We hire out welding equipment to fabricators and repair yards, and our own workshop keeps the fleet running. We need 300 automatic welding carriages a year: a small powered tractor that carries a torch along a straight seam, with the track it runs on.

1. Weld a straight seam of 1.3 m in one run. No piece of track may be longer than 2 m, to fit our vans.
2. Travel speed 50 to 1,500 mm/min, set on the machine and held steady.
3. Hold our hand MIG torches (22 mm round at the neck) and plasma torches (35 mm). Torch and its share of cable weigh up to 3 kg and must not tip the carriage at any setting.
4. Tow the 18 mm torch cable, which drags with up to 20 N.
5. Reach a seam up to 160 mm from the track's edge, with 80 mm of sideways adjustment.
6. Set an upright torch from plate level to 60 mm above it. Also weld 45 degree fillets on the plate that the track lies on, with 15 degrees of lead either way.
7. The operator pushes the carriage back to the start by hand. Left standing without power, it must stay put on a 5 degree slope.
8. The torch trigger is a two-wire contact. The arc may burn only while the carriage travels, apart from a deliberate short test. It must go out when the track or the mains supply ends.
9. 230 V single phase, 50 W at most.
10. Spatter and grinding dust are constant. A fitter must reach the electrics with hand tools, without taking the torch holder off.
11. One person lifts the carriage: 20 kg at most without torch and track.
12. Aim for 3,000 dollars a set without torch, with any tooling spread over the first year.

**Design reasoning**

**What the torch asks of a small tractor**

The hard case is 3 kg at the torch tip with every adjustment at its outer stop. The tip then hangs 271 mm outside the near rail: 29.4 N x 0.271 m = 8.0 N m trying to tip the carriage. The second case is the cable, which pulls at 20 N on a machine held down only by its weight. The third is speed: a 30 to 1 range, down to 50 mm/min.

**Rails that guide by their shape**

Flat rails would need side rollers, and dust would lie on them. I use two 20 x 20 x 3 angle irons with the ridge up, 150 mm apart, welded to five round ties. The ridge and its flanks carry and guide, and grit falls off them. A track of 1,800 mm leaves 1,465 mm of travel, because the two end sensors sit 335 mm apart on the carriage.

The left wheels guide. The right driven wheel floats 0.5 mm each way on its key and the right idler has a plain tread, so a gauge that is out by as much doesn't bind them.

**Grip before power**

I estimate 84 N on the driven axle. Flat treads with friction 0.3 would pull 25 N. Knurled rims that wedge on the 45 degree flanks pull 84 x 1.41 x 0.3 = 35.5 N, so both driven wheels get them. At the cable hook, 308 mm above the plate, the pull also unloads that axle when the carriage runs toward its panel. I estimate that 23 N remains there.

The axle needs 35.5 N x 38.75 mm = 1.4 N m to use all that grip. The drive is rated at 3 N m and reaches 6 at its current limit, so the wheels slip before the gears suffer.

**A drive that holds itself**

A planetary gearmotor is more efficient, but it can roll back and would need a brake. Two worm stages, 22 and 30 to 1, give 660 to 1. At 4,200 rpm the wheels, which roll at 77.5 mm, make 4,200 / 660 x 3.14 x 77.5 = 1,549 mm/min. The second worm has a lead angle of 4.8 degrees, below the friction angle of about 6, so it locks.

With some 21 % efficiency over both stages, 3 N m at the axle asks 3 / (660 x 0.21) = 0.022 N m of the motor. A 24 W motor gives 0.055.

The second wheel carries 3 N m / 30.1 mm = 100 N on its teeth. It is phosphor bronze, with a throat and teeth that wrap the steel worm. The first wheel sees about 14 N and is acetal. The axle runs in two 6202 bearings and the worm shaft in two 6000s.

Because the worm locks, pushing back by hand needs a clutch. The worm wheel runs free on the axle and couples to a keyed sleeve through 36 pointed jaws, so the next gap is at most 6.8 mm of travel away. A spring of 8 to 12 N keeps them home. A round knob on the left draws them out 6 mm. Its slot is wider than the knob and gives it no resting place, so the spring closes the clutch once the hand lets go.

**Reaching out without tipping**

A 50 x 10 steel bar crosses the body and carries the upright on its left end. The torch hangs 170 mm ahead of the bar, so twist matters more than bending. Over 195 mm of free length, the bar's own twist under 30 N moves the torch by about 0.15 mm; play in the guide comes on top.

Against tipping I weigh a wider body and a counterweight. Widening gauge and body by 50 mm adds about 15 kg x 9.81 x 25 mm = 3.7 N m, but lengthens the arm, axles, ties and covers. A steel plate of 200 x 95 x 15 outside the right wall weighs 2.2 kg and adds 2.2 x 9.81 x 0.191 = 4.1 N m. The plate wins. It hangs on a tongue of the base, so that it stays when the hood comes off. I estimate that the carriage then resists 1.5 times the tipping moment.

**Five hand adjustments**

- Cross: an 18-tooth pinion moves the arm 57 mm a turn over 125 mm. About 60 N of friction at 9 mm radius needs 0.5 N m, easy on a 50 mm knob. A thumb screw locks it.
- Tilt: 10 degrees each way. The load asks 30 N x 76 mm = 2.3 N m. An M8 knob tightened to 3 N m clamps with 1.9 kN, and two faces at 11 mm radius with friction 0.2 hold 8 N m.
- Height: an M10 screw in a brass nut, between two 8 mm rods, gives 95 mm. It locks by its own thread, at the price of 63 turns end to end.
- Work angle, 45 degrees each way, and lead angle, 20 degrees each way: each is clamped by an M8 screw. At worst they ask 1.7 and 1.8 N m. With the same 1.9 kN on the screw, one face at 8 mm radius already holds 1,900 x 0.2 x 0.008 = 3 N m. The work angle turns about the clamp itself, so the tip stays low.

The clamp bores 41 mm, so that a phenolic laminate sleeve always lies round the torch and keeps welding current out of the carriage. The sleeve for MIG torches bores 22 mm. The one for plasma torches bores 35 mm, with a 3 mm wall, and comes in the box.

**Processes for 300 a year**

The price aim rules out dies: one at, say, 30,000 dollars adds 100 dollars to every carriage in the first year. The body is therefore laser-cut, folded steel, powder coated. The gear case is A356 sand cast on a core and then milled on five sides, which asks for 1 degree of draft and 2 to 2.5 mm of stock on the machined faces. Shafts, wheels and bushes are turned, and the arm guide, upright and clamp are milled aluminium. Motor, 24 V supply, switches, star knobs, bearings and sensors are bought.

**Arc, mains and dust**

Mains runs through a fuse and a two-pole rocker to the supply, then through a second fuse to the speed board. The board holds speed by an encoder on the motor. A relay contact closes the trigger only while the encoder turns and a sensor sees the clutch home, or while the spring-return test switch is held. Without mains it opens. Two sensors 1 mm over the ridge stop travel and arc at the rail ends.

Sheet covers shut all four wheels off from the wiring. The torch cable hangs from a hook on a mast, so its drag goes into the carriage. The trigger lead plugs in at the rear.

**Building and opening it**

The gear unit is built and run in alone, then drops through the floor on four screws. Supply, idlers, arm guide and board follow, then rear plate and panel, and all is wired while open. The counterweight and the upright go on next and the hood last, straight down over the arm and the counterweight's spacers, through slots that are open below. For service, the torch is turned aside; ten side screws and two on top then free it. One of the top two is the arm's lock, so the arm must be left alone meanwhile.

**Check against the brief**

1. Met: 1,465 mm of travel, 1.8 m track.
2. Top speed: 1,549 mm/min by the sum, only 3 % over 1,500, which the motor's speed tolerance can use up. Its least speed at 0.022 N m must be known before release. Steadiness at 50 is to be tested.
3. Both torch sizes fit. Tipping margin of 1.5 to be tested. Without the hood, about 2 kg x 9.81 x 0.075 m = 1.5 N m, 1.5 x 8.0 - 1.5 = 10.5 N m remain against 8.0. A counterweight on the hood would come off with it and leave 10.5 - 4.1 = 6.4 N m, so it hangs on the base. A bare 35 mm torch would rely on its own barrel for insulation, so it has a sleeve too.
4. To be tested: 23 N estimated against 20.
5. Met: 181 mm from the track's edge. Of the 125 mm adjustment, about 88 is free with the nozzle near the plate; farther in, the clamp meets the clutch knob. The torch must first be turned along the seam, or its handle meets the hood.
6. Upright: met, plate level to 75 mm. Fillet: met, tip centre 6 mm above the plate. Lead in a low fillet: met. One way, 15 degrees lifts the tip to 16 mm, so guide rods and height screw are 16 - 6 = 10 mm longer than a torch without lead asks. The axis of the work angle then stands 35.3 mm above the plate and the clamp reaches 31.4 mm below that axis, which leaves 3.9 mm.
7. Clutch: 6 mm of draw parts jaws that overlap by 3.7 mm, so the wheels run free. Slope, with the clutch engaged: about 20 kg x 9.81 x sin 5° = 17 N against 35.5 N of grip, to be tested. With the knob left drawn out the carriage would roll away, so the knob has no resting place. Whether a gloved hand can hold it out all the way back, so near the hot nozzle, is to be tested; if it can't, the knob must move away from the torch's side.
8. Missed if the carriage is held back and its wheels slip: the encoder sits on the motor, so the arc stays lit. A pulse sensor on the left idler, which the torch presses on its rail, must govern the relay instead. At 50 mm/min that idler takes 3.14 x 41.5 / 50 = 2.6 minutes a turn, so one pulse a second needs 156 marks, 0.8 mm apart, too fine for the proximity switches used elsewhere. Still to be worked out are how long the arc may burn at a standstill, which sensor reads such marks through grinding dust, and where it fits beside the idler. Otherwise the circuit provides it; the controller's program is still to be written and tested.
9. Motor limit 1.4 A x 24 V = 34 W; the total is to be measured.
10. Access met: twelve screws free the hood, and the torch holder stays on. Dust and spatter to be tested.
11. Estimated at 14.5 to 17 kg, to be weighed.
12. Not costed. Folded sheet, a sand casting and bought electrics serve it, but pieces, assembly and tooling must be priced before release.

Other weak spots: only weight holds the carriage on the track, the worm wheel must be centred carefully at assembly, and the acetal wheel's flanks need a look after a life test.

The model that follows shows only the sleeve for MIG torches; the one for plasma torches is the same piece with a 35 mm bore. It doesn't have the idler's pulse sensor yet, and that holds up its release.

design.py (build123d, millimetres) builds the pieces and their assembly, and ends with product, the parts list, where each made piece names the folder of its shop programs. Its other words: bodies: what moves as one, the first standing still; joins: how the copies of a body hold; joints: a tree, each at 0 in the pose drawn; stops: copies that meet at the end of a range; couples: gears, screws, belts and cables; springs: their two ends; cables: drawn only; order: each copy with the way it comes from, and how far; show: about six seconds of the product at work; yearly: how many are made in a year; spec: the ratings, loads, sizes and flows of such a product; drives: what moves each axis; tools: tool points with their payload. Part 1 of 4:

FILE: design.py
"""Automatic welding carriage: a tractor on two rails that carries a MIG, TIG or plasma torch along a seam."""

import functools
import math

from build123d import *


# ---- Standards
PITCH = {3: 0.5, 4: 0.7, 5: 0.8, 6: 1, 8: 1.25, 10: 1.5}
TAP_DRILL = {3: 2.5, 4: 3.3, 5: 4.2, 6: 5, 8: 6.8, 10: 8.5}
CLEAR = {3: 3.4, 4: 4.5, 5: 5.5, 6: 6.6, 8: 9}
CLINCH = {4: (5.4, 7.9), 5: (6.4, 8.7)}  # clinch nuts: shank, body
STANDOFF, STANDOFF_NECK = (5.5, 10, 6), (2.35, 0.75)  # across flats, length, stud; the undercut behind its thread
SENSOR, SENSOR_NUT = (8, 45), (8, 13, 4)  # M8 x 1 inductive switch; its nut: thread, across flats, height
TAG_T, TOOTHED_WASHER, WASHER = 0.8, (4.3, 8, 0.5), {6: (6.4, 12, 1.6), 8: (8.4, 23, 4), 10: (10.5, 20, 2)}  # ring terminal; washers: bore, outside, thickness
CIRCLIP = {10: (9.6, 3.3, 1.8, 1.5, 3, 2.4), 15: (14.3, 3.6, 2.2, 1.7, 3.4, 3.3), 16: (15.2, 3.7, 2.2, 1.7, 3.4, 3.3)}  # DIN 471: groove, lug, back, hole, lug width, gap
CIRCLIP_SLOT = 1.1
KEYWAY = {5: (3, 2.3), 6: (3.5, 2.8)}  # DIN 6885: depth in the shaft, depth in the hub
B6202, B6000 = (15, 35, 11, 21.4), (10, 26, 8, 15.1)  # ball bearings: bore, outside, width, inner ring
LEAD_IN, END_PLAY, MILLED_R = 0.5, 0.1, 5.5
RUN, SLIP, PRESS, PIN_PRESS = 0.05, 0.02, 0.05, 0.02  # under size on shafts that run or slip in; over size on pressed ones; under size in a dowel's hole
K5, K7, N7 = 0.01, 0.01, 0.02  # bearing seats: over size on a shaft, under size in steel and in aluminium
G5 = 0.01  # under size on a shaft whose bearing is pushed on by hand

# ---- Track: two angle irons, ridge up
RAIL_LEG, RAIL_WALL, GAUGE = 20, 3, 150
RAIL_L, TRACK_Y = 1800, 95  # length, and where its middle lies
RIDGE = (RAIL_LEG + RAIL_WALL) / math.sqrt(2)
TIE_D, TIE_Z, TIE_PITCH, TIES = 6, 5.5, 400, 5
TIE_L = GAUGE - 2 * (RIDGE - TIE_Z)

# ---- Body; its heights count from the deck, the underside of the base
DECK = RIDGE + 28
BODY_W, BODY_L, BODY_H, SHOULDER, KNEE = 200, 360, 150, 15, 60
SHEET, BASE_T, BASE_H, SHEET_GAP, HOOD_LIP = 1.5, 2, 32, 0.3, 1.5
INSIDE_X, CEILING = BODY_W / 2 - SHEET, BODY_H - SHEET
BASE_Y = (2, BODY_L - 2)
FOOT_L, FOOT_X, FOOT_Y = 20.5, 50, 12.5  # panel and rear plate each stand on a foot, with two screws
PANEL_SCREWS, REAR_FOOT_SCREWS = ([(-FOOT_X, y), (FOOT_X, y)] for y in (FOOT_Y, BODY_L - FOOT_Y))
RAIL_SENSORS, RAIL_SENSOR_GAP, SENSOR_NOTCH = [(GAUGE / 2, y) for y in (FOOT_Y, BODY_L - FOOT_Y)], 1, 17  # ahead of the wheels at both ends and set over the ridge with a feeler gauge, they stop the drive where the rail ends
PANEL_FLANGE, CHEEK, CHEEK_HOLE = 30, (8, 98, 18), (55, 10.5)  # top flange; side flanges: from, to, depth; their screw: up the slope, under it
CHEEK_SCREW = ((CHEEK_HOLE[0] + CHEEK_HOLE[1]) / math.sqrt(2), KNEE + (CHEEK_HOLE[0] - CHEEK_HOLE[1]) / math.sqrt(2))
HANDLE_BAR = (160, 20, 8)  # it spreads the handle's pull
DIAL_AT, ROCKER_AT, FUSES_AT, TOGGLES_AT = (0, 80), (-65, 83), [(52, 101), (71, 83)], [(0, 31), (68, 42)]  # across, and up the slope
DIAL_SKIRT, DIAL_GRIP, DIAL_H, DIAL_SCREW_Z, DIAL_TICKS, DIAL_TURN = 58, 42, 25, 14, 11, 300
TICK = (31, 36, 0.6, 0.3)  # from, to, width, depth
CORD_Z, TOP_TOGGLE_AT, TOGGLE_PLATE = 29, (55, 130), (42, 22, 0.5)
CORD_COIL = dict(x=610, y=-270, r=90, turns=3.25, rise=7)  # the cord's spare length for the travel lies on the floor
HANDLE_Y, HANDLE_PITCH, HANDLE_W, HANDLE_H = 219, 132, 27, 52
HANDLE_HOLES = [(0, HANDLE_Y + s * HANDLE_PITCH / 2) for s in (-1, 1)]
HOOD_SCREWS = [(y, 20) for y in (45, 265, BODY_L - 10)]  # under the counterweight
REAR_FLANGE, REAR_SCREW, SOCKET_AT = (20, 42, 128), (BODY_L - 10, 110), (62, 40)  # the socket takes the trigger lead
ARM_SLOT, SLOT_COVER = 13, 28  # the hood's slots for the arm are open below, so that it lifts off; a tongue of the base closes each
WEIGHT, WEIGHT_Y, WEIGHT_Z, WEIGHT_GAP = (200, 95, 15), 168, 40, 10  # with it the carriage resists 1.5 times the moment of 3 kg at the tip, with every axis at its outer stop
WEIGHT_HOLES = [(y, z) for y in (-13, 55) for z in (22, 72)]
WEIGHT_TONGUE = (141, 243)  # behind the wheel cover a tongue of the base carries it, so that it stays when the hood comes off
SUPPLY_AT, SUPPLY_HOLES = (-49, 202), [(x, y) for x in (-37, 37) for y in (-31, 31)]
BOARD, BOARD_Z = (100, 76, 1.6), -2  # it stands upright on the arm guide, clear of the floor
BOARD_HOLES = [(sx * (BOARD[0] / 2 - 5), sy * (BOARD[1] / 2 - 5)) for sx in (-1, 1) for sy in (-1, 1)]
HEADERS = dict(supply=(-33, -31, 0), motor=(-20, -31, 0), direction=(-42, -13, 90), clutch=(-43, 6, 90), dial=(-43, 19, 90), encoder=(31, -32, 0),
               rear=(43, -20, 90), front=(43, -7, 90), trigger=(43, 20, 90), weld=(20, 32, 0), test=(31, 32, 0))  # place and turn on the board
BASE_EARTHS_AT, PANEL_EARTH_AT, HOOD_EARTH_AT, REAR_EARTH_AT, DRIVE_EARTH_AT = [(78, 175), (74, 222)], (0, 106), (190, 75), (75, 90), (78, 48)  # the first takes the cord's earth alone
WELL_T = 1  # the covers that shut the wheels off from the electrics
EARTH_STACKS = [(BASE_T, (0,)), (BASE_T, (-135, -45, 0, 45, 135)), *[(SHEET, (0,))] * 3, (WELL_T, (0,))]  # on each stud: the sheet, and the way that each tag points
ROCKER_PIVOT, TOGGLE_PIVOT, DIAL_GAP = 1.1, 7.8, 1

# ---- Drive unit; its places count from the middle of the axle
AXLE_Y, TREAD_D, RIM_H, WHEEL_W = 66, 70, 4, 22
AXLE_Z = RIDGE + TREAD_D / 2
FLOOR_Z = DECK + BASE_T - AXLE_Z
WHEEL_X, WHEEL_HUB, WHEEL_RECESS, RIM_W = GAUGE / 2 - WHEEL_W / 2, 14, 30, 5
GRIP_LAND = (3.5, RIM_H)  # both driven wheels wedge their knurled rims on the rails' flanks, so far under the ridge
ROLLING_D, WHEEL_FLOAT = TREAD_D + sum(GRIP_LAND), 0.5  # the right one floats on its key and follows the gauge; shims locate the left one
STAGE_1 = dict(module=1.5, teeth=22, helix=5.8, centres=24, face=8, length=18)  # 22 : 1
STAGE_2 = dict(module=2, teeth=30, helix=4.8, centres=42, face=12, length=28)  # 30 : 1, self-locking
BACKLASH, WORM_BEVEL = 0.06, 30  # in modules; degrees
WORM_WHEEL_D, WORM_WHEEL_ROOM = 65, 1  # over the shoulders of its throat; clear of the casting
HOB_OVERSIZE, HOB_CORNER = 1, 0.38  # on the worm's diameter, which keeps the load off the teeth's ends as the wheel floats; its tip radius, in modules
WORM_Y, MOTOR_X, MOTOR_Z = STAGE_2["centres"], STAGE_1["centres"], 27
CASE_X, CASE_R, CASE_REAR, CASE_TOP, CASE_WALL, ROOM_X, ROOM_REAR = 47, 30, 72, 40, 5, 41.5, 63.5
BELLY_X, BELLY_R, BELLY_WALL = 13, 38, 4
CAST_STOCK, CAST_R, DRAFT = 2.5, 2, 1
EAR_X, EAR_Y, COLUMN_R = 65, 57, 6.5
FRONT_COLUMNS = [(x, -36) for x in (-30, 30)]
CASE_FEET = FRONT_COLUMNS + [(x, 65) for x in (-57, 57)]
LID_SCREWS = FRONT_COLUMNS + [(x, 66.5) for x in (-45, 45)]
LID_DOWEL, LID_DOWELS, LID_DOWEL_DEPTH = (3, 10), [(x, 68) for x in (-28, 6)], 6.5
LID_X, LID_Y, LID_T, LID_BOSS, GASKET_T = 50, (-41, CASE_REAR), 3, (34, 11.5), 1
LID_PAD, WORM_PLAY = (7, 0.8), 0.2  # the lid stands on four pads, metal on metal: they set the gasket's squeeze and the worm shaft's end play
LID_Z = CASE_TOP + LID_PAD[1]
WELL_Y, WELL_NOTCH = (-45, CASE_REAR - 0.5), (38, 10)  # the wheel cover's walls; its notch round the lid's boss: half width, front
FOOT_BEARING_Z = -26
CARRIER_SPIGOT, CARRIER_FLANGE, CARRIER_HUB, CARRIER_PCD = (34, 6), (58, 6), (42, 13), 50
CARRIER_CLOCK, CARRIER_HOLES = 50, (-100, 0, 100)
SEAL = (15, 26, 7)
CARRIER_END = CASE_X + CARRIER_HUB[1]
BEARING_X = CARRIER_END - B6202[2]
AXLE_D, AXLE_END, FREE_D, SLEEVE_D, AXLE_MIDDLE = 15, WHEEL_X + WHEEL_HUB + 3, 16, 18, 38
WHEEL_CLIP_X, FREE_END = WHEEL_X + WHEEL_HUB + END_PLAY / 2, 10
WHEEL_KEY, WHEEL_KEY_X, CLUTCH_KEY, CLUTCH_KEY_X = (5, 12), 70, (6, 20), -24
JAWS, JAW_ANGLE, JAW_D, JAW_H, JAW_X, JAW_GAP = 36, 4.6, (38, 45), 4, -10, 0.3
JAW_POINT, JAW_LAND = 60, 0.2  # pointed jaws find their gaps within 3.4 of travel; their square flanks then carry the torque
WHEEL_JAW_D = (JAW_D[0] - 1, JAW_D[1] + 1)  # the wheel's jaws overlap the sleeve's on both sides
SLEEVE_X, SLEEVE_L, SLEEVE_GROOVE = JAW_X - JAW_H - JAW_GAP, 14, (28, 5, 5.4)  # groove: diameter, from the jaws' root, width
CLUTCH_Y, CLUTCH_STROKE, ROD_D, ROD_END_D = 46, 6, 8, 6
YOKE_X, YOKE_T, YOKE_R, YOKE_HUB = SLEEVE_X - SLEEVE_GROOVE[1] - 0.2, 5, 21, (15, 15.5)
CLUTCH_BUSH = dict(seat=16, inside=6, collar=19, collar_l=15, tail=12, length=45, well=12, well_l=10)
SPRING = dict(wire=0.8, outer=11, active_coils=6, free_length=28)
SPRING_X = (-CASE_X + CLUTCH_BUSH["inside"] - CLUTCH_BUSH["well_l"], YOKE_X - YOKE_HUB[1])
CLUTCH_KNOB, CLUTCH_KNOB_IN, CLUTCH_SLOT = (14, 41), 5, 15  # the knob is round and its slot in the base is wider, so that it can't rest drawn out
CLUTCH_HEAD, CLUTCH_WAIST = (18, 13), (10, 16)  # knurled head, and the waist for the fingers behind it: diameter, length
CLUTCH_SENSOR_AT = (YOKE_X - 0.5, 24, 17)  # it sees the yoke while the jaws are home
ROD_X = -INSIDE_X + CLUTCH_KNOB_IN
MOTOR = dict(d=52, length=88, pilot=20, shaft=6, flange=4, screws=66, encoder=(26, 16))
MOTOR_WORM_HUB, MOTOR_PIN_Z = (10.5, 10), -14
FIRST_HUB, FIRST_SEAT = (21, 7), 12
FIRST_PIN_Z = -STAGE_1["face"] / 2 - FIRST_HUB[1] / 2

# ---- Idlers
IDLER_D, IDLER_BAR, IDLER_FLATS = 40, 22, 16
IDLER_Z = RIDGE + IDLER_D / 2
VEE_LAND, VEE_MOUTH = (0.5, 1), 11  # the guide idler's vee bears only so far under the ridge
TUNNEL, TUNNEL_FOOT = (58, 20), 16  # the idlers' cover: length, height
PILLAR_X, PILLAR_D = 40, 22

# ---- Cross arm; its heights count from its middle
ARM_Y, ARM_Z, ARM_H, ARM_T, ARM_X = 305, 102, 50, 10, (-280, 157)
CROSS = (-10, 115)
RACK_MODULE, PINION_TEETH, RACK_GAPS, RACK_FROM = 1, 18, 91, -40  # the teeth run off the right end, so that the arm winds out
RACK_LAND, RACK_CLEAR = (4, 3), 0.5  # a rebate in front of the teeth is the face that the arm slides on; the teeth hang clear
LEDGE_Y, LEDGE_Z = RACK_LAND[0] - ARM_T / 2 - RACK_CLEAR, RACK_LAND[1] - ARM_H / 2
TUNNEL_SCREWS = [(x, ARM_Y - (TUNNEL[0] + TUNNEL_FOOT) / 2 - 1) for x in (-FOOT_X, FOOT_X)]
PINION_Z = -ARM_H / 2 + RACK_MODULE * (1 - PINION_TEETH / 2)
PINION_D, PINION_ROOM, PINION_KNOB_Y = 10, 22, BODY_L + 4 - ARM_Y
GUIDE_X, GUIDE_Y, GUIDE_Z, GUIDE_PLAY, COVER_T = 75, 12, (-47, CEILING - ARM_Z), 0.1, 5
COVER_SCREWS = [(x, z) for x in (-65, 65) for z in (-36, 36)] + [(0, 36)]
STOP_X, STOP_D, STOP_GROOVE = 45, 5, (6, 5)  # a screw's tip runs in the groove
LOCK_X, LOCK_PAD, LOCK_SCREW_L = 50, (4.8, 4), 30
MAST_AT, MAST_D, MAST_FOOT = (142, -19), 12, -34
MAST_L = 500
SOCKET_X, SOCKET_D, SOCKET_Z, SOCKET_BOSS = (114, ARM_X[1]), 28, (-19, 13), (23, 12)
SOCKET_SCREWS = [(124, z) for z in (-11, 5)]
HOOK_Z, HOOK_COLLAR, HOOK_SEAT, HOOK = 162, (24, 16), 3, (6, 16, 12, 20)  # wire, reach, radius, rise

# ---- Upright; its places count from the pivot on the arm, in the plane of the rods
PIVOT_X, PIVOT_Z, UPRIGHT_Y, TILT, TILT_RANGE = -260, 9, 215, 8, 10
POST_D, POST_SPIGOT, POST_JOURNAL = 30, (16, 15), (14, 9)
ARC_PIN, ARC_SLOT, POST_PIN_R = (4, 24), 4.2, 11  # a pin through an arc slot ends each angle's range
CLAMP_DISC, PIN_IN_DISC, CLAMP_STUD = (30, 6), 4, (8, 30)  # the pin also keys a disc, which grips the second face and keeps the knob from turning loose
SLIDE_X, BLOCK_Y, BLOCK_Z, BLOCK_PIN_Y = 27, (-13, 30), (-13, 39), 22
POST_L = ARM_Y - ARM_T / 2 - UPRIGHT_Y - BLOCK_Y[1]
RODS_X, GUIDE_ROD_D, PLATE_Y = 20, 8, 13
TOP_Z, FOOT_Z, ROD_SEATS, ROD_TAP, FOOT_SINK = (72, 82), (-100, -76), (3, 6), 11, (10, 6)
GUIDE_ROD_Z = (FOOT_Z[1] - ROD_SEATS[1], TOP_Z[0] + ROD_SEATS[0])
LEAD_D, LEAD_END, LEAD_COLLAR, LEAD_NUT = 10, -48, (15, 4), (16, 25, 20, 3)  # nut: seat, length, flange, its height
THRUST_BUSH = (10, 16, 10, 22, 3)
NUT_WELL = (23, 6)  # the nut lies so deep in the block, so that the slide comes down until the tip meets a fillet at the track's foot
NUT_Z = BLOCK_Z[1] - NUT_WELL[1]
KNOB_Z, KNOB_BORE, KNOB_PIN_Z = TOP_Z[1] + WASHER[LEAD_D][2] + END_PLAY, 18, 8
HAND_KNOB, KNOB_CAP = (50, 36, 22, 17), (12, 1)  # across, high, hub, its height; the bright cap in its middle
HEIGHT = (NUT_Z - TOP_Z[0] + THRUST_BUSH[4] + LEAD_COLLAR[1], BLOCK_Z[0] - FOOT_Z[1])
LUG_Y, LUG_T, LUG_BORE, LUG_PIN_R, LEAD_RANGE = -35, 12, 8.2, 8, 20
KNUCKLE_Y, KNUCKLE_HEAD, KNUCKLE_JOURNAL, WORK_RANGE = -14, (32, 8), (14, 27), 45  # the work angle turns about the clamp, so that the tip stays low and near
KNUCKLE_PIN, KNUCKLE_TAP = (4, 14), 19
POST_TAP, POST_PIN_SEAT, TAIL_PIN_SEAT = 26, ARC_PIN[1] - PIN_IN_DISC - ARM_T, ARC_PIN[1] - PIN_IN_DISC - LUG_T
TORCH_Y, CLAMP_Z, CLAMP_H = -80, sum(FOOT_Z) / 2, FOOT_Z[1] - FOOT_Z[0]
CLAMP_BORE, CLAMP_D, CLAMP_SCREW_X, CLAMP_EAR, CLAMP_GAP = 41, 54, 36, 12, 2  # every torch sits in an insulating sleeve of its own bore: 22 here; the one for 35 plasma torches comes in the box
TORCH_D, INSULATOR_FLANGE, INSULATOR_SLIT = 22, (46, 6), 2
NECK_D, NECK_RISE, NECK_R, NECK_ANGLE, NECK_OUT, TORCH_TIP = 19, 61, 70, 52, 23, -55
TORCH_ROWS = [(0, 12, -15, 14), (12, 14, -19, 16), (28, 14, -20, 15), (45, 14, -20, 14), (100, 14, -20, 13), (163, 15, -20, 13)]  # along, half width, under, over
TORCH_NUT, TORCH_SLEEVE, TRIGGER_PIN = (35, 28, -3.5), (22, 80), (4, 12, -27)  # the pin: diameter, place
NOZZLE, NOZZLE_Z = (25, 18, 13), -CLAMP_H / 2 - END_PLAY  # outside, thread, mouth

LOW, HIGH = (Align.CENTER, Align.CENTER, Align.MIN), (Align.CENTER, Align.CENTER, Align.MAX)
X, Y, Z = Vector(1, 0, 0), Vector(0, 1, 0), Vector(0, 0, 1)
SLOPE = Plane((0, 0, KNEE), X, (0, -1, 1))


# ---- Features that recur

def sin(degrees):
    return math.sin(math.radians(degrees))


def cos(degrees):
    return math.cos(math.radians(degrees))


def tan(degrees):
    return math.tan(math.radians(degrees))


def frame(point, z_dir=Z, x_dir=None):
    return Plane(point, x_dir or (Y if abs(Vector(z_dir).X) > 0.9 else X), z_dir).location


def facing(z_dir, *points):
    """Places on a face that looks along z_dir."""
    return Locations(*[frame(p, z_dir) for p in points])


def span(x0, x1, y0, y1, radius=0, mode=Mode.ADD):
    with Locations(((x0 + x1) / 2, (y0 + y1) / 2)):
        if radius:
            RectangleRounded(abs(x1 - x0), abs(y1 - y0), radius, mode=mode)
        else:
            Rectangle(abs(x1 - x0), abs(y1 - y0), mode=mode)


def block(xs, ys, zs, mode=Mode.ADD):
    with Locations((sum(xs) / 2, sum(ys) / 2, sum(zs) / 2)):
        Box(*(abs(b - a) for a, b in (xs, ys, zs)), mode=mode)


def bored(d, depth, lead=LEAD_IN):
    Cylinder(d / 2, depth, align=HIGH, mode=Mode.SUBTRACT)
    if lead:
        Cone(d / 2, d / 2 + lead, lead, align=HIGH, mode=Mode.SUBTRACT)


def drilled(d, depth, lead=0):
    bored(d, depth, lead)
    with Locations((0, 0, -depth)):
        Cone(0, d / 2, d / 2 / tan(59), align=HIGH, mode=Mode.SUBTRACT)


def tapped(d, depth):
    drilled(TAP_DRILL[d], depth + 3 * PITCH[d])
    bored(d, depth, 0)


def stepped(*steps):
    """(radius, z) along a turned face, from (diameter, from, to, chamfer at from, chamfer at to); a bore's chamfers are negative."""
    points = []
    for d, z0, z1, *ends in steps:
        c0, c1 = ends or (0, 0)
        points += [(d / 2 - c0, z0), (d / 2, z0 + abs(c0))] if c0 else [(d / 2, z0)]
        points += [(d / 2, z1 - abs(c1)), (d / 2 - c1, z1)] if c1 else [(d / 2, z1)]
    return [p for p, q in zip(points, [None] + points) if p != q]


def turned(outside, inside=None):
    """The half section of a turned piece."""
    with BuildSketch(Plane.XZ) as half:
        Polygon(*outside, *(inside or [(0, outside[0][1]), (0, outside[-1][1])])[::-1], align=None)
    return half.sketch


def bent(plane, corners, t):
    """The section of a sheet that lies to the right of a face through corners; inner radius t."""
    points = [Vector(p) for p in corners]
    inward = [(b - a).normalized().cross(Z) for a, b in zip(points, points[1:])]
    inner = [p + (m + n) * (t / (1 + m.dot(n))) for p, m, n in zip(points, inward[:1] + inward, inward + inward[-1:])]
    with BuildSketch(plane) as section:
        Polygon(*[(p.X, p.Y) for p in points + inner[::-1]], align=None)
        for face, back, m, n in zip(points[1:], inner[1:], inward, inward[1:]):
            for corner, radius in zip((face, back), (2 * t, t) if m.cross(n).Z < 0 else (t, 2 * t)):
                fillet(section.vertices().sort_by_distance(corner)[0], radius)
    return section.sketch


def pitch_d(stage):
    return stage["module"] * stage["teeth"] / cos(stage["helix"])


def worm_sizes(stage):
    """Outside and root diameter, lead, and the groove's width at the root."""
    m, d = stage["module"], 2 * stage["centres"] - pitch_d(stage)
    lead = round(math.pi * m / cos(stage["helix"]), 3)
    return round(d + 2 * m, 1), round(d - 2.5 * m, 1), lead, round(lead / 2 + BACKLASH * m - 2.5 * m * tan(20), 2)


def gear_face(plane, module, teeth, helix=0, turn=0):
    """Involute teeth, 20 degrees, the first on the x axis."""
    pitch = module * teeth / 2 / cos(helix)
    pressure = math.atan(tan(20) / cos(helix))
    base, tip, root = pitch * math.cos(pressure), pitch + module, pitch - 1.25 * module
    involute = lambda a: math.tan(a) - a
    half = lambda r: math.pi / 2 / teeth - BACKLASH * module / 2 / pitch + involute(pressure) - involute(math.acos(min(base / r, 1)))
    at = lambda r, a: (r * math.cos(a), r * math.sin(a))
    radii = [max(base, root) + (tip - max(base, root)) * k / 4 for k in range(5)]
    with BuildSketch(plane) as face:
        with BuildLine():
            for a in (math.radians(turn) + math.tau * k / teeth for k in range(teeth)):
                for side in (-1, 1):
                    Spline(*[at(r, a + side * half(r)) for r in radii])
                    if base > root:
                        Line(at(root, a + side * half(base)), at(base, a + side * half(base)))
                ThreePointArc(at(tip, a - half(tip)), at(tip, a), at(tip, a + half(tip)))
                ThreePointArc(at(root, a + half(root)), at(root, a + math.pi / teeth), at(root, a + math.tau / teeth - half(root)))
        make_face()
    return face.sketch


def helical_teeth(stage):
    """The first wheel's rim, right-handed, its middle at z = 0."""
    twist = math.degrees(stage["face"] * tan(stage["helix"]) / (pitch_d(stage) / 2))  # hobbed straight across, with no throat
    face = gear_face(Plane.XY.offset(-stage["face"] / 2), stage["module"], stage["teeth"], stage["helix"], -twist / 2).face()
    return Solid.extrude_linear_with_rotation(face, (0, 0, 0), (0, 0, stage["face"]), twist)


def throat_r(stage):
    return stage["centres"] - pitch_d(stage) / 2 - stage["module"]


def throated_blank(stage, outside):
    """The half section of a rim that wraps its worm, its middle at z = 0."""
    half = stage["face"] / 2
    with BuildSketch(Plane.XZ) as section:
        Polygon((0, -half), *stepped((outside, -half, half, LEAD_IN, LEAD_IN)), (0, half), align=None)
        with Locations((stage["centres"], 0)):
            Circle(throat_r(stage), mode=Mode.SUBTRACT)
    return section.sketch


def enveloping_gap(stage, outside):
    """One tooth gap of a throated wheel, on the x axis: what a hob of the worm's form sweeps out as the two turn together."""
    m, pitch = stage["module"], pitch_d(stage) / 2
    worm, advance, corner = stage["centres"] - pitch, pitch / stage["teeth"], HOB_CORNER * m  # advance: the worm's lead for each radian
    hob = worm + HOB_OVERSIZE / 2
    rise, flank_end = advance * hob / worm, hob + 1.25 * m - corner * (1 - sin(20))  # the hob is set to the worm's lead angle
    half_width = lambda r: math.pi * advance / 2 + BACKLASH * m / 2 + (hob - r) * tan(20)
    tip = [(flank_end + corner * (sin(a) - sin(20)), half_width(flank_end) + corner * (cos(a) - cos(20)), a) for a in (20, 35, 50, 70, 90)]

    def cut_by(r, width, angle, side, z):
        """Where a point of the hob's profile touches the wheel at the level z: its normal then runs through the pitch point."""
        wrap = math.asin(z / r)
        x = pitch + hob - r * math.cos(wrap)
        y = (pitch - x) * cos(angle) / (side * sin(angle) * math.cos(wrap) + cos(angle) * rise * z / r**2)
        return Vector(x, y).rotate(Axis.Z, math.degrees((side * width + rise * wrap - y) / pitch))

    curve = lambda points: Edge.make_spline(points, parameters=list(range(len(points))))
    with BuildPart() as gap:
        for z in ((stage["face"] + 1) * k / 6 for k in range(-3, 4)):
            start = math.hypot(pitch + hob - outside / 2, z)
            flank = [(r, half_width(r), 20) for r in (start + (flank_end - start) * k / 5 for k in range(6))]
            left, right = ([cut_by(*p, side, z) for p in flank] for side in (-1, 1))
            with BuildSketch(Plane.XY.offset(z)):
                with BuildLine():
                    add([curve(left), curve([cut_by(*p, side, z) for side in (-1, 1) for p in tip[::-side]]), curve(right[::-1])])
                    Line(right[0], left[0])
                make_face()
        loft()
    return gap.part


def worm_blank(stage):
    """(radius, z) along a worm's outside; its ends are bevelled to under the root, so that the thread has no feather edge."""
    outside, root = worm_sizes(stage)[:2]
    under, half = root / 2 - 0.3, stage["length"] / 2
    full = round(half - (outside / 2 - under) * tan(WORM_BEVEL), 1)
    return [(under, -half), (outside / 2, -full), (outside / 2, full), (under, half)]


def worm_thread(stage):
    """A single-start worm, right-handed, its middle at z = 0, where the groove faces +x."""
    outside, root, lead, floor = worm_sizes(stage)
    top = outside / 2 + 0.2
    mouth = floor / 2 + (top - root / 2) * tan(20)
    with BuildPart() as turn:
        with BuildLine() as path:
            Helix(lead, lead, root / 2)
        with BuildSketch(Plane.XZ):
            Polygon((root / 2, -floor / 2), (top, -mouth), (top, mouth), (root / 2, floor / 2), align=None)
        sweep(path=path.line, is_frenet=True)
    with BuildPart() as worm:
        add(Solid.revolve(turned(worm_blank(stage)).face(), 360, Axis.Z), rotation=(0, 0, 100))
        turns = math.ceil(stage["length"] / 2 / lead + 0.5)
        for k in range(-turns, turns):
            with Locations((0, 0, k * lead)):
                add(turn.part, mode=Mode.SUBTRACT)
    return worm.part


def pointed_jaw(ring):
    """One jaw of the clutch, on the x axis: radial flanks under a roof."""
    reach, eaves = ring[1] / 2 + 1, JAW_LAND / 2 + JAW_H * tan(JAW_POINT / 2)
    with BuildPart() as jaw:
        with BuildSketch():
            Polygon((0, 0), (reach, -reach * tan(JAW_ANGLE / 2)), (reach, reach * tan(JAW_ANGLE / 2)), align=None)
            Circle(ring[1] / 2, mode=Mode.INTERSECT)
            Circle(ring[0] / 2, mode=Mode.SUBTRACT)
        extrude(amount=JAW_H)
        with BuildSketch(Plane.YZ):
            Polygon((-eaves, 0), (eaves, 0), (JAW_LAND / 2, JAW_H), (-JAW_LAND / 2, JAW_H), align=None)
        extrude(amount=reach, mode=Mode.INTERSECT)
    return jaw.part


def arc_slot(plane, radius, middle, swing):
    with BuildSketch(plane) as slot:
        SlotArc(Edge.make_circle(radius, start_angle=middle - swing, end_angle=middle + swing), ARC_SLOT)
    return slot.sketch


def hub_keyway(bore, key, zs, play=0):
    block((0, bore / 2 + KEYWAY[key][1]), (-(key + play) / 2, (key + play) / 2), zs, Mode.SUBTRACT)


# ---- Track

def make_rail():
    with BuildPart() as rail:
        with BuildSketch(Plane.XZ):
            span(0, RAIL_LEG, 0, RAIL_WALL)
            span(0, RAIL_WALL, 0, RAIL_LEG)
        extrude(amount=RAIL_L / 2, both=True)
    return rail.part


def make_tie():
    with BuildPart() as tie:
        Cylinder(TIE_D / 2, TIE_L + 2 * TIE_D, rotation=(0, 90, 0))
        with BuildSketch():  # mitred to lie on the rails' flanks
            Polygon((-TIE_L / 2 + TIE_D, -TIE_D), (TIE_L / 2 - TIE_D, -TIE_D), (TIE_L / 2 + TIE_D, TIE_D), (-TIE_L / 2 - TIE_D, TIE_D), align=None)
        extrude(amount=TIE_D, both=True, mode=Mode.INTERSECT)
    return tie.part


# ---- Body

def make_base():
    rim = TREAD_D / 2 + RIM_H + 2
    outer = WHEEL_X + WHEEL_W + 2
    with BuildPart() as base:
        extrude(bent(Plane.XZ.offset(-BASE_Y[0]), [(INSIDE_X, BASE_H), (INSIDE_X, 0), (-INSIDE_X, 0), (-INSIDE_X, BASE_H)], BASE_T), BASE_Y[1] - BASE_Y[0], Y)
        with BuildSketch(Plane((0, AXLE_Y, 0))) as window:  # the drive unit hangs through the floor
            span(-outer, outer, -CASE_R - 1.5, CASE_R + 1.5)
            span(-CASE_X - 3.5, CASE_X + 3.5, 0, CASE_REAR + 1.5)
            span(-BELLY_X - 2, BELLY_X + 2, -BELLY_R - 1.5, 0)
            span(WHEEL_X - 2, outer, -rim, rim)
            span(-outer, -WHEEL_X + 2, -rim, 0)
            span(-outer, 0, 0, CLUTCH_Y + CLUTCH_BUSH["collar"] / 2 + 1.5)
            fillet(window.vertices(), 2)
        extrude(amount=BASE_T, mode=Mode.SUBTRACT)
        with BuildSketch(Plane((0, ARM_Y, 0))):
            with GridLocations(GAUGE, 0, 2, 1):
                RectangleRounded(WHEEL_W + 4, IDLER_D + 2 * RIM_H + 2, 2)
        extrude(amount=BASE_T, mode=Mode.SUBTRACT)
        with BuildSketch():  # notches for the rail sensors' nuts
            with Locations(*[(GAUGE / 2, y) for y in (0, BODY_L)]):
                SlotCenterToCenter(2 * FOOT_Y, SENSOR_NOTCH, 90)
        extrude(amount=BASE_T, mode=Mode.SUBTRACT)
        with BuildSketch(Plane.YZ.offset(-INSIDE_X), Plane.YZ.offset(INSIDE_X - BASE_T)):  # tongues behind the hood's slots
            span(ARM_Y - SLOT_COVER / 2, ARM_Y + SLOT_COVER / 2, BASE_H - 5, ARM_Z - ARM_H / 2 - 1, 3)
        extrude(amount=BASE_T)
        with BuildSketch(Plane.YZ.offset(INSIDE_X - BASE_T)):  # one more carries the counterweight, with a gap for the hood's earth
            span(*WEIGHT_TONGUE, BASE_H - 5, WEIGHT_Z + 84, 3)
            span(HOOD_EARTH_AT[0] - 7, HOOD_EARTH_AT[0] + 7, HOOD_EARTH_AT[1] - 9, BODY_H, mode=Mode.SUBTRACT)
        extrude(amount=BASE_T)
        slot = CLUTCH_SLOT / 2
        block((-INSIDE_X, -outer + 1), (AXLE_Y + CLUTCH_Y - slot, AXLE_Y + CLUTCH_Y + slot), (0, AXLE_Z - DECK + CLUTCH_KNOB[0] / 2 + 0.5), Mode.SUBTRACT)
        for d, places in ((CLEAR[5], [(x, AXLE_Y + y) for x, y in CASE_FEET]), (CLEAR[4], PANEL_SCREWS + REAR_FOOT_SCREWS + TUNNEL_SCREWS), (CLEAR[8], [(-PILLAR_X, ARM_Y), (PILLAR_X, ARM_Y)]), (4, BASE_EARTHS_AT),
                          (CLEAR[3], [(SUPPLY_AT[0] + y, SUPPLY_AT[1] + x) for x, y in SUPPLY_HOLES])):
            with facing(-Z, *places):
                bored(d, BASE_T, 0)
        for side in (-1, 1):
            with facing(X * side, *[(side * INSIDE_X, y, z) for y, z in HOOD_SCREWS]):
                bored(CLINCH[4][0], BASE_T, 0)
        with facing(X, *[(INSIDE_X, WEIGHT_Y + y, WEIGHT_Z + z) for y, z in WEIGHT_HOLES]):
            bored(CLINCH[5][0], BASE_T, 0)
    return base.part


def side_flanges(depth):
    """The corners of two flanges that turn in along the hood's walls."""
    root = INSIDE_X - SHEET_GAP - 2 * SHEET
    return [(-INSIDE_X, -depth), (-INSIDE_X, 0), (-root, 0)], [(root, 0), (INSIDE_X, 0), (INSIDE_X, -depth)]


def make_panel():
    half, bend = INSIDE_X - SHEET_GAP, 2 * SHEET * tan(22.5)
    run, (low, high, depth) = CEILING - KNEE, CHEEK
    shoulder = BODY_W / 2 - SHOULDER + BODY_H - (SHEET + SHEET_GAP) * math.sqrt(2)  # x + z along the hood's shoulder
    top = round(shoulder - CEILING - 0.5, 1)
    with BuildPart() as panel:
        extrude(bent(Plane.YZ, [(FOOT_L, BASE_T), (0, BASE_T), (0, KNEE), (run, CEILING), (run + PANEL_FLANGE, CEILING)], SHEET), half, both=True)
        with BuildSketch(SLOPE):  # corners, cut to the hood's shoulders
            end = run / sin(45) - bend
            Polygon((half, (shoulder - half - KNEE) / sin(45)), (top, end), (top, end + 4), (half, end + 4), align=None)
            mirror(about=Plane.YZ)
        extrude(amount=-2 * SHEET, mode=Mode.SUBTRACT)
        with BuildSketch(Plane.XY.offset(CEILING)):  # top flange
            span(top, half, run + 1, run + PANEL_FLANGE)
            mirror(about=Plane.YZ)
        extrude(amount=-2 * SHEET, mode=Mode.SUBTRACT)
        with BuildSketch(Plane.XY.offset(BASE_T)):  # the foot clears the base's bends
            span(half - 5, half, 0, FOOT_L)
            mirror(about=Plane.YZ)
        extrude(amount=2 * SHEET, mode=Mode.SUBTRACT)
        with BuildSketch(SLOPE):  # room for the cheeks, with their bend reliefs
            span(half - 2 * SHEET - 1, half, low - SHEET, high + SHEET)
            span(0, half - 2 * SHEET, low, high, mode=Mode.SUBTRACT)
            mirror(about=Plane.YZ)
        extrude(amount=-SHEET, mode=Mode.SUBTRACT)
        for corners in side_flanges(depth):
            extrude(bent(Plane(SLOPE.from_local_coords((0, high)), X, -SLOPE.y_dir), corners, SHEET), high - low, -SLOPE.y_dir)
        with BuildSketch(SLOPE):
            with Locations(ROCKER_AT):
                Rectangle(22, 28.5)
            with Locations(DIAL_AT):
                Circle(8.3 / 2)
                with Locations((11.5, 0)):
                    Circle(1.5)  # for the potentiometer's tab
            with Locations(*TOGGLES_AT):
                Circle(12.2 / 2)
            with Locations(*FUSES_AT):
                Circle(15.2 / 2)
        extrude(amount=-SHEET, mode=Mode.SUBTRACT)
        with BuildSketch(SLOPE):  # the speed scale
            with Locations(DIAL_AT), PolarLocations((TICK[0] + TICK[1]) / 2, DIAL_TICKS, 90 - DIAL_TURN / 2, DIAL_TURN, endpoint=True):
                Rectangle(TICK[1] - TICK[0], TICK[2])
        extrude(amount=-TICK[3], mode=Mode.SUBTRACT)
        with BuildSketch(Plane.XZ):  # for the strain relief bushing, 12 x 10.8
            with Locations((0, CORD_Z)):
                Circle(6)
                Rectangle(12, 10.8, mode=Mode.INTERSECT)
        extrude(amount=-SHEET, mode=Mode.SUBTRACT)
        for d, z, places in ((CLINCH[4][0], BASE_T + SHEET, PANEL_SCREWS), (SENSOR[0] + 0.2, BASE_T + SHEET, RAIL_SENSORS[:1]), (4, CEILING, [PANEL_EARTH_AT])):
            with facing(Z, *[(x, y, z) for x, y in places]):
                bored(d, SHEET, 0)
        for side in (-1, 1):
            with facing(X * side, (side * INSIDE_X, *CHEEK_SCREW)):
                bored(CLINCH[4][0], SHEET, 0)
    return panel.part


def make_hood():
    half, bend, lip = BODY_W / 2, 2 * SHEET * tan(22.5), HOOD_LIP / sin(45)
    wall = BODY_H - SHOULDER - bend
    wall_y, top_y, width = wall - KNEE - lip, CEILING - KNEE - lip, SHOULDER / sin(45)
    with BuildPart() as hood:
        extrude(bent(Plane.XZ.offset(HOOD_LIP), [(-half, 0), (-half, BODY_H - SHOULDER), (-half + SHOULDER, BODY_H), (half - SHOULDER, BODY_H), (half, BODY_H - SHOULDER), (half, 0)], SHEET), BODY_L + HOOD_LIP, Y)
        with BuildSketch(Plane.YZ):  # the front edge follows the panel
            Polygon((-HOOD_LIP, KNEE + lip - HOOD_LIP), (wall_y, wall), (wall_y, BODY_H), (-HOOD_LIP, BODY_H), align=None)
        extrude(amount=half, both=True, mode=Mode.SUBTRACT)
        for side in (-1, 1):
            with BuildSketch(Plane((side * half, 0, BODY_H - SHOULDER), Y, (side, 0, 1))):
                Polygon((wall_y, side * bend), (top_y, side * (width - bend)), (top_y, side * (width + 5)), (wall_y, side * (width + 5)), align=None)
            extrude(amount=-3 * SHEET, mode=Mode.SUBTRACT)
        block((-half + SHOULDER + bend, half - SHOULDER - bend), (0, top_y), (CEILING, BODY_H), Mode.SUBTRACT)
        with BuildSketch(Plane.YZ):
            span(ARM_Y - ARM_SLOT / 2, ARM_Y + ARM_SLOT / 2, -2, ARM_Z + ARM_H / 2 + 1, 1)
        extrude(amount=half, both=True, mode=Mode.SUBTRACT)
        with BuildSketch(Plane.YZ):  # notch for the clutch knob
            with Locations((AXLE_Y + CLUTCH_Y, 0)):
                SlotCenterToCenter(2 * (AXLE_Z - DECK), CLUTCH_KNOB[0] + 2, 90)
        extrude(amount=-half, mode=Mode.SUBTRACT)
        for side in (-1, 1):
            with facing(X * side, *[(side * half, y, z) for y, z in (*HOOD_SCREWS, REAR_SCREW, CHEEK_SCREW)]):
                bored(CLEAR[4], SHEET, 0)
        with BuildSketch(Plane.YZ):  # slots for the counterweight's spacers, up to the higher ones
            for y, z in WEIGHT_HOLES[1::2]:
                span(WEIGHT_Y + y - 6, WEIGHT_Y + y + 6, -2, WEIGHT_Z + z + 6, 1)
        extrude(amount=half, mode=Mode.SUBTRACT)
        with facing(X, (half, *HOOD_EARTH_AT)):
            bored(4, SHEET, 0)
        for d, places in ((CLEAR[6], HANDLE_HOLES), (12.2, [TOP_TOGGLE_AT]), (CLEAR[8], [(-LOCK_X, ARM_Y), (LOCK_X, ARM_Y)])):
            with facing(Z, *[(x, y, BODY_H) for x, y in places]):
                bored(d, SHEET, 0)
    return hood.part


def make_rear_plate():
    half, (flange, low, high) = INSIDE_X - SHEET_GAP, REAR_FLANGE
    top, bottom = CEILING - SHEET_GAP, BASE_T + 2 * SHEET
    with BuildPart() as plate:
        with BuildSketch(Plane.XZ):
            Polygon((0, bottom), (half, bottom), (half, top - SHOULDER + 0.8), (half - SHOULDER + 0.8, top), (0, top), align=None)
            span(half - 2 * SHEET - 1, half, low - 2, high + 2, mode=Mode.SUBTRACT)  # bend relief
            span(0, half - 2 * SHEET, low, high)
            mirror(about=Plane.YZ)
            for d, at in ((PINION_D + 2, (0, ARM_Z + PINION_Z)), (16.2, SOCKET_AT), (4, REAR_EARTH_AT)):
                with Locations(at):
                    Circle(d / 2, mode=Mode.SUBTRACT)
        extrude(amount=SHEET)
        extrude(bent(Plane.YZ, [(0, 2 * bottom), (0, BASE_T), (-FOOT_L, BASE_T)], SHEET), half - 5, both=True)
        for corners in side_flanges(flange):
            extrude(bent(Plane.XY.offset(low), corners, SHEET), high - low, Z)
        for side in (-1, 1):
            with facing(X * side, (side * INSIDE_X, REAR_SCREW[0] - BODY_L, REAR_SCREW[1])):
                bored(CLINCH[4][0], SHEET, 0)
        for d, places in ((CLINCH[4][0], REAR_FOOT_SCREWS), (SENSOR[0] + 0.2, RAIL_SENSORS[1:])):
            with facing(Z, *[(x, y - BODY_L, BASE_T + SHEET) for x, y in places]):
                bored(d, SHEET, 0)
    return plate.part


def make_wheel_cover():  # it lies on the gear case's lid and reaches from wall to wall
    (front, rear), under = WELL_Y, LID_Z + LID_T
    half, inner, foot, top = INSIDE_X - 0.5, INSIDE_X - BASE_T - SHEET_GAP, FLOOR_Z + SHEET_GAP, under + WELL_T
    with BuildPart() as cover:
        extrude(bent(Plane.YZ, [(front, foot), (front, top), (rear, top), (rear, foot)], WELL_T), half, both=True)
        with BuildSketch(Plane.XZ):  # the walls clear the base's flanges
            step = FLOOR_Z - BASE_T + BASE_H + 0.5
            Polygon((inner - BASE_T, foot), (half, foot), (half, step), (inner, step), (inner, foot + BASE_T), align=None)
            mirror(about=Plane.YZ)
        extrude(amount=2 * rear, both=True, mode=Mode.SUBTRACT)
        block((-EAR_X - 1, EAR_X + 1), (0, rear), (foot, CASE_TOP + 0.5), Mode.SUBTRACT)  # the case's ears close the rear wall
        block((-LID_X - 1, LID_X + 1), (rear - 3 * WELL_T, rear), (CASE_TOP, top), Mode.SUBTRACT)
        block((-LID_X + 0.5, LID_X - 0.5), (0, rear), (under, top))
        with BuildSketch(Plane.XY.offset(under)):
            span(-WELL_NOTCH[0], WELL_NOTCH[0], WELL_NOTCH[1], rear + 10, 5)
            for d, places in ((CLEAR[4], LID_SCREWS), (4, [DRIVE_EARTH_AT])):
                with Locations(*places):
                    Circle(d / 2)
        extrude(amount=WELL_T, mode=Mode.SUBTRACT)
    return cover.part


def make_idler_cover():  # a tunnel from flange to flange of the base
    half, end, top, foot = INSIDE_X - BASE_T - SHEET_GAP, TUNNEL[0] / 2, TUNNEL[1], BASE_T + WELL_T
    with BuildPart() as cover:
        extrude(bent(Plane.YZ, [(-end - TUNNEL_FOOT, foot), (-end, foot), (-end, top), (end, top), (end, BASE_T + SHEET_GAP)], WELL_T), half, both=True)
        for side in (-1, 1):  # it clears the base's bends
            block((side * (half - BASE_T), side * half), (-2 * end, 2 * end), (0, foot + 2 * WELL_T), Mode.SUBTRACT)
        with facing(Z, (-PILLAR_X, 0, top), (PILLAR_X, 0, top)):
            bored(PILLAR_D + 0.6, WELL_T, 0)
        with facing(Z, *[(x, y - ARM_Y, foot) for x, y in TUNNEL_SCREWS]):
            bored(CLINCH[4][0], WELL_T, 0)
    return cover.part


def make_handle_bar():
    with BuildPart() as bar:
        Box(*HANDLE_BAR)
        with facing(Z, (0, 0, HANDLE_BAR[2] / 2)):
            bored(CLEAR[6], HANDLE_BAR[2], 0)
    return bar.part


def make_counterweight():
    with BuildPart() as weight:
        with BuildSketch():
            span(-WEIGHT[0] / 2, WEIGHT[0] / 2, 0, WEIGHT[1], 6)
            with Locations(*WEIGHT_HOLES):
                Circle(CLEAR[5] / 2, mode=Mode.SUBTRACT)
        extrude(amount=WEIGHT[2])
    return weight.part


def make_speed_board():
    with BuildPart() as board:
        with BuildSketch():
            Rectangle(*BOARD[:2])
            with Locations(*BOARD_HOLES):
                Circle(3.2 / 2, mode=Mode.SUBTRACT)
        extrude(amount=BOARD[2])
    return board.part


# ---- Drive unit

def case_trough(x, radius, rear, corner):
    """Half width x at the parting, round about the axle in front, flat-bottomed behind."""
    top = CASE_TOP + CAST_STOCK
    front = -radius - top * tan(DRAFT)
    with BuildPart() as trough:
        with BuildSketch(Plane.XY.offset(top)):
            span(-x, x, front - 2 * corner, rear or -front + 2 * corner, corner)
        extrude(amount=-top - radius - 1, taper=DRAFT)
        with BuildSketch(Plane.YZ):
            nose = (-radius * cos(DRAFT), -radius * sin(DRAFT))
            with BuildLine():
                if rear:
                    RadiusArc(nose, (0, -radius), -radius)
                    Polyline((0, -radius), (rear + 1, -radius), (rear + 1, top), (front, top), nose)
                else:
                    ThreePointArc(nose, (0, -radius), (-nose[0], nose[1]))
                    Polyline((-nose[0], nose[1]), (-front, top), (front, top), nose)
            make_face()
        extrude(amount=x + 1, both=True, mode=Mode.INTERSECT)
        fillet([e for f in trough.faces() if abs(f.normal_at().X) > 0.99 for e in f.edges() if e.center().Z < top - 1 and (not rear or e.center().Y < rear - 2 * corner)], corner / 2)
    return trough.part


def creases(part, hollow):
    """The sharp edges below the parting that are hollow, or else those that stand out."""
    faces = {}
    for face in part.faces():
        for edge in face.edges():
            faces.setdefault(edge, []).append(face)
    found = []
    for edge, pair in faces.items():
        middle = edge.position_at(0.5)
        a, b = pair[0].normal_at(middle), pair[-1].normal_at(middle)
        if a.dot(b) < 0.95 and middle.Z < CASE_TOP and part.is_inside(middle + (a - b).normalized() * 0.3) == hollow:
            found.append(edge)
    return found


def foot_bearing_boss():
    floor, d = -CASE_R + CASE_WALL - 1, B6000[1] + 9
    with BuildPart() as boss:
        with BuildSketch(Plane.XY.offset(floor)):  # it runs into the rear wall
            with Locations((0, (WORM_Y + CASE_REAR) / 2)):
                SlotCenterToCenter(CASE_REAR - WORM_Y, d, 90)
        extrude(amount=FOOT_BEARING_Z + B6000[2] - floor, taper=3 * DRAFT)
        Cylinder(WORM_WHEEL_D / 2 + WORM_WHEEL_ROOM, 2 * ROOM_X, rotation=(0, 90, 0), mode=Mode.SUBTRACT)  # room for the worm wheel
    return boss.part


@functools.cache
def case_room():
    with BuildPart() as room:
        add(case_trough(ROOM_X, CASE_R - CASE_WALL, ROOM_REAR, 6))
        add(case_trough(BELLY_X - BELLY_WALL - 0.3, BELLY_R - BELLY_WALL, 0, 3))
        add(foot_bearing_boss(), mode=Mode.SUBTRACT)
        fillet(creases(room.part, False), CAST_R)
    return room.part


@functools.cache
def case_outside():
    """The gear case's outside as it leaves the sand."""
    top = CASE_TOP + CAST_STOCK
    with BuildPart() as casting:
        add(case_trough(CASE_X + CAST_STOCK, CASE_R, CASE_REAR + CAST_STOCK, 6))
        add(case_trough(BELLY_X, BELLY_R, 0, 6))
        with BuildSketch(Plane.XY.offset(top)):  # ears: they carry the motor and the rear feet
            span(-EAR_X, EAR_X, EAR_Y, CASE_REAR + CAST_STOCK + 0.2, 4)
        extrude(amount=FLOOR_Z - 2 - top, taper=DRAFT)
        with BuildSketch(Plane.XY.offset(top)):  # front columns
            with Locations(*[(x, y + COLUMN_R / 2) for x, y in FRONT_COLUMNS]):
                SlotCenterToCenter(COLUMN_R, 2 * COLUMN_R, 90)
        extrude(amount=FLOOR_Z - 2 - top, taper=DRAFT)
        fillet(creases(casting.part, True), CAST_R)
    return casting.part


def carrier_screws():
    return [(CARRIER_PCD / 2 * cos(CARRIER_CLOCK + a), CARRIER_PCD / 2 * sin(CARRIER_CLOCK + a)) for a in CARRIER_HOLES]


def make_gear_case():
    far, wall = 80, CASE_X - ROOM_X + 1.5
    with BuildPart() as case:
        add(case_outside())
        add(case_room(), mode=Mode.SUBTRACT)
        block((-far, far), (-far, far), (CASE_TOP, far), Mode.SUBTRACT)
        block((-far, far), (CASE_REAR, far), (-far, far), Mode.SUBTRACT)
        for side in (-1, 1):
            block((side * CASE_X, side * far), (-far, EAR_Y - 1), (-far, far), Mode.SUBTRACT)
            block((side * (CASE_X + 2.5), side * far), (EAR_Y - 1, far), (-far, FLOOR_Z), Mode.SUBTRACT)
            block((side * (BELLY_X + 3), side * far), (-far, -CASE_R - 0.5), (-far, FLOOR_Z), Mode.SUBTRACT)
            with facing(X * side, (side * CASE_X, 0, 0)):
                bored(CARRIER_SPIGOT[0], wall)
            with facing(X * side, *[(side * CASE_X, y, z) for y, z in carrier_screws()]):
                bored(4, wall, 0)
        with facing(-X, (-CASE_X, CLUTCH_Y, 0)):
            bored(CLUTCH_BUSH["seat"], wall)
        with facing(Y, (MOTOR_X, CASE_REAR, MOTOR_Z)):
            bored(MOTOR["pilot"], CASE_REAR - ROOM_REAR + 1)
        with facing(Y, *[(MOTOR_X + s * MOTOR["screws"] / 2, CASE_REAR, MOTOR_Z) for s in (-1, 1)]):
            bored(5, CASE_REAR - EAR_Y, 0)
        with facing(Z, (0, WORM_Y, FOOT_BEARING_Z + B6000[2])):
            bored(B6000[1] - N7, B6000[2])
            bored(B6000[1] - 5, B6000[2] + 0.7, 0)
        with facing(Z, *[(x, y, CASE_TOP) for x, y in LID_SCREWS]):
            tapped(4, 9)
        with facing(Z, *[(x, y, CASE_TOP) for x, y in LID_DOWELS]):
            drilled(LID_DOWEL[0] - PIN_PRESS, LID_DOWEL_DEPTH + 1, 0.3)
        with facing(-Z, *[(x, y, FLOOR_Z) for x, y in CASE_FEET]):
            tapped(5, 12)
    return case.part

def lid_outline():
    with BuildSketch() as outline:
        span(-LID_X, LID_X, *LID_Y, 5)
        with Locations(*LID_DOWELS):
            Circle(3.1 / 2, mode=Mode.SUBTRACT)
    return outline.sketch


def make_case_lid():
    with BuildPart() as lid:
        extrude(lid_outline(), LID_T)
        with Locations((0, WORM_Y)):
            Cylinder(LID_BOSS[0] / 2, LID_BOSS[1], align=LOW)
        with Locations(*LID_SCREWS):
            Cylinder(LID_PAD[0] / 2, LID_PAD[1], align=HIGH)
        with facing(Z, *[(x, y, LID_T) for x, y in LID_SCREWS]):
            bored(CLEAR[4], LID_T + LID_PAD[1], 0)
        with facing(Z, (*CLUTCH_SENSOR_AT[:2], LID_T)):
            bored(SENSOR[0] + 0.2, LID_T, 0)
        with facing(-Z, (0, WORM_Y, 0)):
            bored(B6000[1] - N7, B6000[2])
            bored(B6000[1] - 5, B6000[2] + 0.7, 0)
    return lid.part


def make_case_gasket():
    with BuildPart() as gasket:
        with BuildSketch():
            add(lid_outline())
            with Locations(*LID_SCREWS):
                Circle(LID_PAD[0] / 2 + 0.2, mode=Mode.SUBTRACT)
            span(-ROOM_X, ROOM_X, -CASE_R + CASE_WALL - 1, ROOM_REAR - 1, 6, Mode.SUBTRACT)
            span(-BELLY_X + BELLY_WALL, BELLY_X - BELLY_WALL, -BELLY_R + BELLY_WALL - 0.5, 0, 3, Mode.SUBTRACT)
        extrude(amount=GASKET_T)
    return gasket.part


def make_bearing_carrier():
    (spigot, inside), (flange, t), (hub, length) = CARRIER_SPIGOT, CARRIER_FLANGE, CARRIER_HUB
    seat = length - B6202[2]
    with BuildPart() as carrier:
        revolve(turned(stepped((spigot - 0.03, -inside, 0, LEAD_IN, 0), (flange, 0, t, 0, LEAD_IN), (hub, t, length, 0, LEAD_IN)),
                       stepped((SEAL[1], -inside, seat, -LEAD_IN, 0), (B6202[1] - N7, seat, length, 0, -LEAD_IN))), Axis.Z)
        with Locations(*[(CARRIER_PCD / 2 * cos(a), CARRIER_PCD / 2 * sin(a), t) for a in CARRIER_HOLES]):
            bored(CLEAR[4], t, 0)
    return carrier.part


def make_drive_axle():
    clip, shoulder, free = WHEEL_CLIP_X, JAW_X - END_PLAY, STAGE_2["face"] / 2 + END_PLAY
    with BuildPart() as axle:
        revolve(turned(stepped((AXLE_D - SLIP, -AXLE_END, -CARRIER_END, 1, 0), (AXLE_D + K5, -CARRIER_END, -AXLE_MIDDLE), (SLEEVE_D - RUN, -AXLE_MIDDLE, shoulder, LEAD_IN, 0),
                               (FREE_D - RUN, shoulder, FREE_END, 0, 0.3), (AXLE_D + K5, FREE_END, CARRIER_END), (AXLE_D - SLIP, CARRIER_END, AXLE_END, 0, 1))), Axis.Z)
        for d, z in ((AXLE_D, -clip - CIRCLIP_SLOT), (FREE_D, free), (AXLE_D, clip)):
            revolve(turned(stepped((d + 1, z, z + CIRCLIP_SLOT)), stepped((CIRCLIP[d][0], z, z + CIRCLIP_SLOT))), Axis.Z, mode=Mode.SUBTRACT)
        for d, (key, length), z in ((AXLE_D, WHEEL_KEY, -WHEEL_KEY_X), (SLEEVE_D, CLUTCH_KEY, CLUTCH_KEY_X), (AXLE_D, WHEEL_KEY, WHEEL_KEY_X)):
            with BuildSketch(Plane((d / 2, 0, z), Z, X)):
                SlotOverall(length, key)
            extrude(amount=-KEYWAY[key][0], mode=Mode.SUBTRACT)
    return axle.part


def make_guide_wheel():
    boss, hub = CARRIER_END - WHEEL_X + WHEEL_FLOAT, WHEEL_HUB - WHEEL_FLOAT
    rim, width, land = TREAD_D + 2 * RIM_H, WHEEL_W / 2 - GRIP_LAND[0], GRIP_LAND[1] - GRIP_LAND[0]
    with BuildPart() as wheel:  # its shoulder closes the base's window against a finger; both rims are knurled
        revolve(turned(stepped((B6202[3] - 0.4, boss, boss + 1, 0.3, 0), (CARRIER_FLANGE[0], boss + 1, 0, LEAD_IN, 0),
                               (rim, 0, width, LEAD_IN, land), (TREAD_D - 2, width, WHEEL_W - width), (rim, WHEEL_W - width, WHEEL_W, land, LEAD_IN)),
                       stepped((AXLE_D, boss, hub, -LEAD_IN, 0), (WHEEL_RECESS, hub, WHEEL_W, 0, -LEAD_IN))), Axis.Z)
        hub_keyway(AXLE_D, WHEEL_KEY[0], (boss, hub))
    return wheel.part


def make_worm_wheel():
    half = STAGE_2["face"] / 2
    with BuildPart() as wheel:  # throated: its flanks wrap the worm across the whole face
        revolve(throated_blank(STAGE_2, WORM_WHEEL_D), Axis.Z)
        with PolarLocations(0, STAGE_2["teeth"], 180 / STAGE_2["teeth"]):
            add(enveloping_gap(STAGE_2, WORM_WHEEL_D), mode=Mode.SUBTRACT)
        with Locations((0, 0, JAW_X)):
            Cylinder(WHEEL_JAW_D[1] / 2, -half - JAW_X, align=LOW)
        with facing(-Z, (0, 0, JAW_X)), PolarLocations(0, JAWS):
            add(pointed_jaw(WHEEL_JAW_D))
        revolve(turned(stepped((FREE_D, JAW_X, half, -0.3, -0.3))), Axis.Z, mode=Mode.SUBTRACT)
    return wheel.part


def make_clutch_sleeve():
    d, start, width = SLEEVE_GROOVE
    with BuildPart() as sleeve:
        revolve(turned(stepped((WHEEL_JAW_D[1], -SLEEVE_L, -start - width, LEAD_IN, 0), (d, -start - width, -start), (WHEEL_JAW_D[1], -start, 0)),
                       stepped((SLEEVE_D, -SLEEVE_L, 0, -LEAD_IN, 0))), Axis.Z)
        with PolarLocations(0, JAWS, 180 / JAWS):
            add(pointed_jaw(JAW_D))
        hub_keyway(SLEEVE_D, CLUTCH_KEY[0], (-SLEEVE_L, 0), RUN)
    return sleeve.part


def make_clutch_yoke():
    gap = SLEEVE_GROOVE[0] / 2 + 0.2
    with BuildPart() as yoke:
        with BuildSketch() as fork:
            Circle(YOKE_HUB[0] / 2 + 1.5)
            with Locations((-CLUTCH_Y, 0)):
                Circle(YOKE_R)
            reach = (YOKE_R - YOKE_HUB[0] / 2 - 1.5) / CLUTCH_Y
            flank = [(x + r * reach, r * math.sqrt(1 - reach**2)) for x, r in ((0, YOKE_HUB[0] / 2 + 1.5), (-CLUTCH_Y, YOKE_R))]
            Polygon(*flank, *[(x, -y) for x, y in flank[::-1]], align=None)
            with Locations((-CLUTCH_Y - YOKE_R, 0)):
                SlotCenterToCenter(2 * YOKE_R, 2 * gap, mode=Mode.SUBTRACT)
            span(-CLUTCH_Y - YOKE_R - 1, -CLUTCH_Y - 6, -YOKE_R, YOKE_R, mode=Mode.SUBTRACT)
            fillet(fork.vertices().group_by(Axis.X)[0], 1.5)
        extrude(amount=-YOKE_T)
        Cylinder(YOKE_HUB[0] / 2, YOKE_HUB[1], align=HIGH)
        with facing(-Z, (0, 0, -YOKE_HUB[1])):
            bored(ROD_END_D, YOKE_HUB[1], 0.3)
    return yoke.part


def make_clutch_rod():
    shoulder, clip = YOKE_X - YOKE_HUB[1] - END_PLAY - ROD_X, YOKE_X - ROD_X
    with BuildPart() as rod:
        revolve(turned(stepped((ROD_D - RUN, 0, shoulder, 0.3, 0.3), (ROD_END_D - RUN, shoulder, clip), (5, clip, clip + 0.75), (ROD_END_D - RUN, clip + 0.75, clip + 2.5, 0, 0.3))), Axis.Z)
        with facing(-Z, (0, 0, 0)):
            tapped(5, 10)
    return rod.part


def make_clutch_bush():
    b = CLUTCH_BUSH
    with BuildPart() as bush:
        revolve(turned(stepped((b["tail"], -b["length"], -b["collar_l"], LEAD_IN, 0), (b["collar"], -b["collar_l"], 0, LEAD_IN, 0), (b["seat"] + PRESS, 0, b["inside"], 0, LEAD_IN)),
                       stepped((ROD_D, -b["length"], b["inside"] - b["well_l"], -0.3, 0), (b["well"], b["inside"] - b["well_l"], b["inside"], 0, -0.3))), Axis.Z)
    return bush.part


def make_clutch_spring():
    with BuildPart() as spring:
        Cylinder(SPRING["outer"] / 2, SPRING_X[1] - SPRING_X[0], align=LOW)
        Cylinder(SPRING["outer"] / 2 - SPRING["wire"], SPRING_X[1] - SPRING_X[0], align=LOW, mode=Mode.SUBTRACT)
    return spring.part


def make_clutch_knob():
    (d, length), inside = CLUTCH_KNOB, CLUTCH_KNOB_IN
    neck, collar = CLUTCH_HEAD[1] - length, CLUTCH_HEAD[1] + CLUTCH_WAIST[1] - length
    with BuildPart() as knob:
        revolve(turned(stepped((CLUTCH_HEAD[0], -length, neck, 1, LEAD_IN), (CLUTCH_WAIST[0], neck, collar), (d, collar, inside, LEAD_IN, 1),
                               (3.8, inside, inside + 2), (5, inside + 2, inside + 8, LEAD_IN, LEAD_IN))), Axis.Z)
    return knob.part
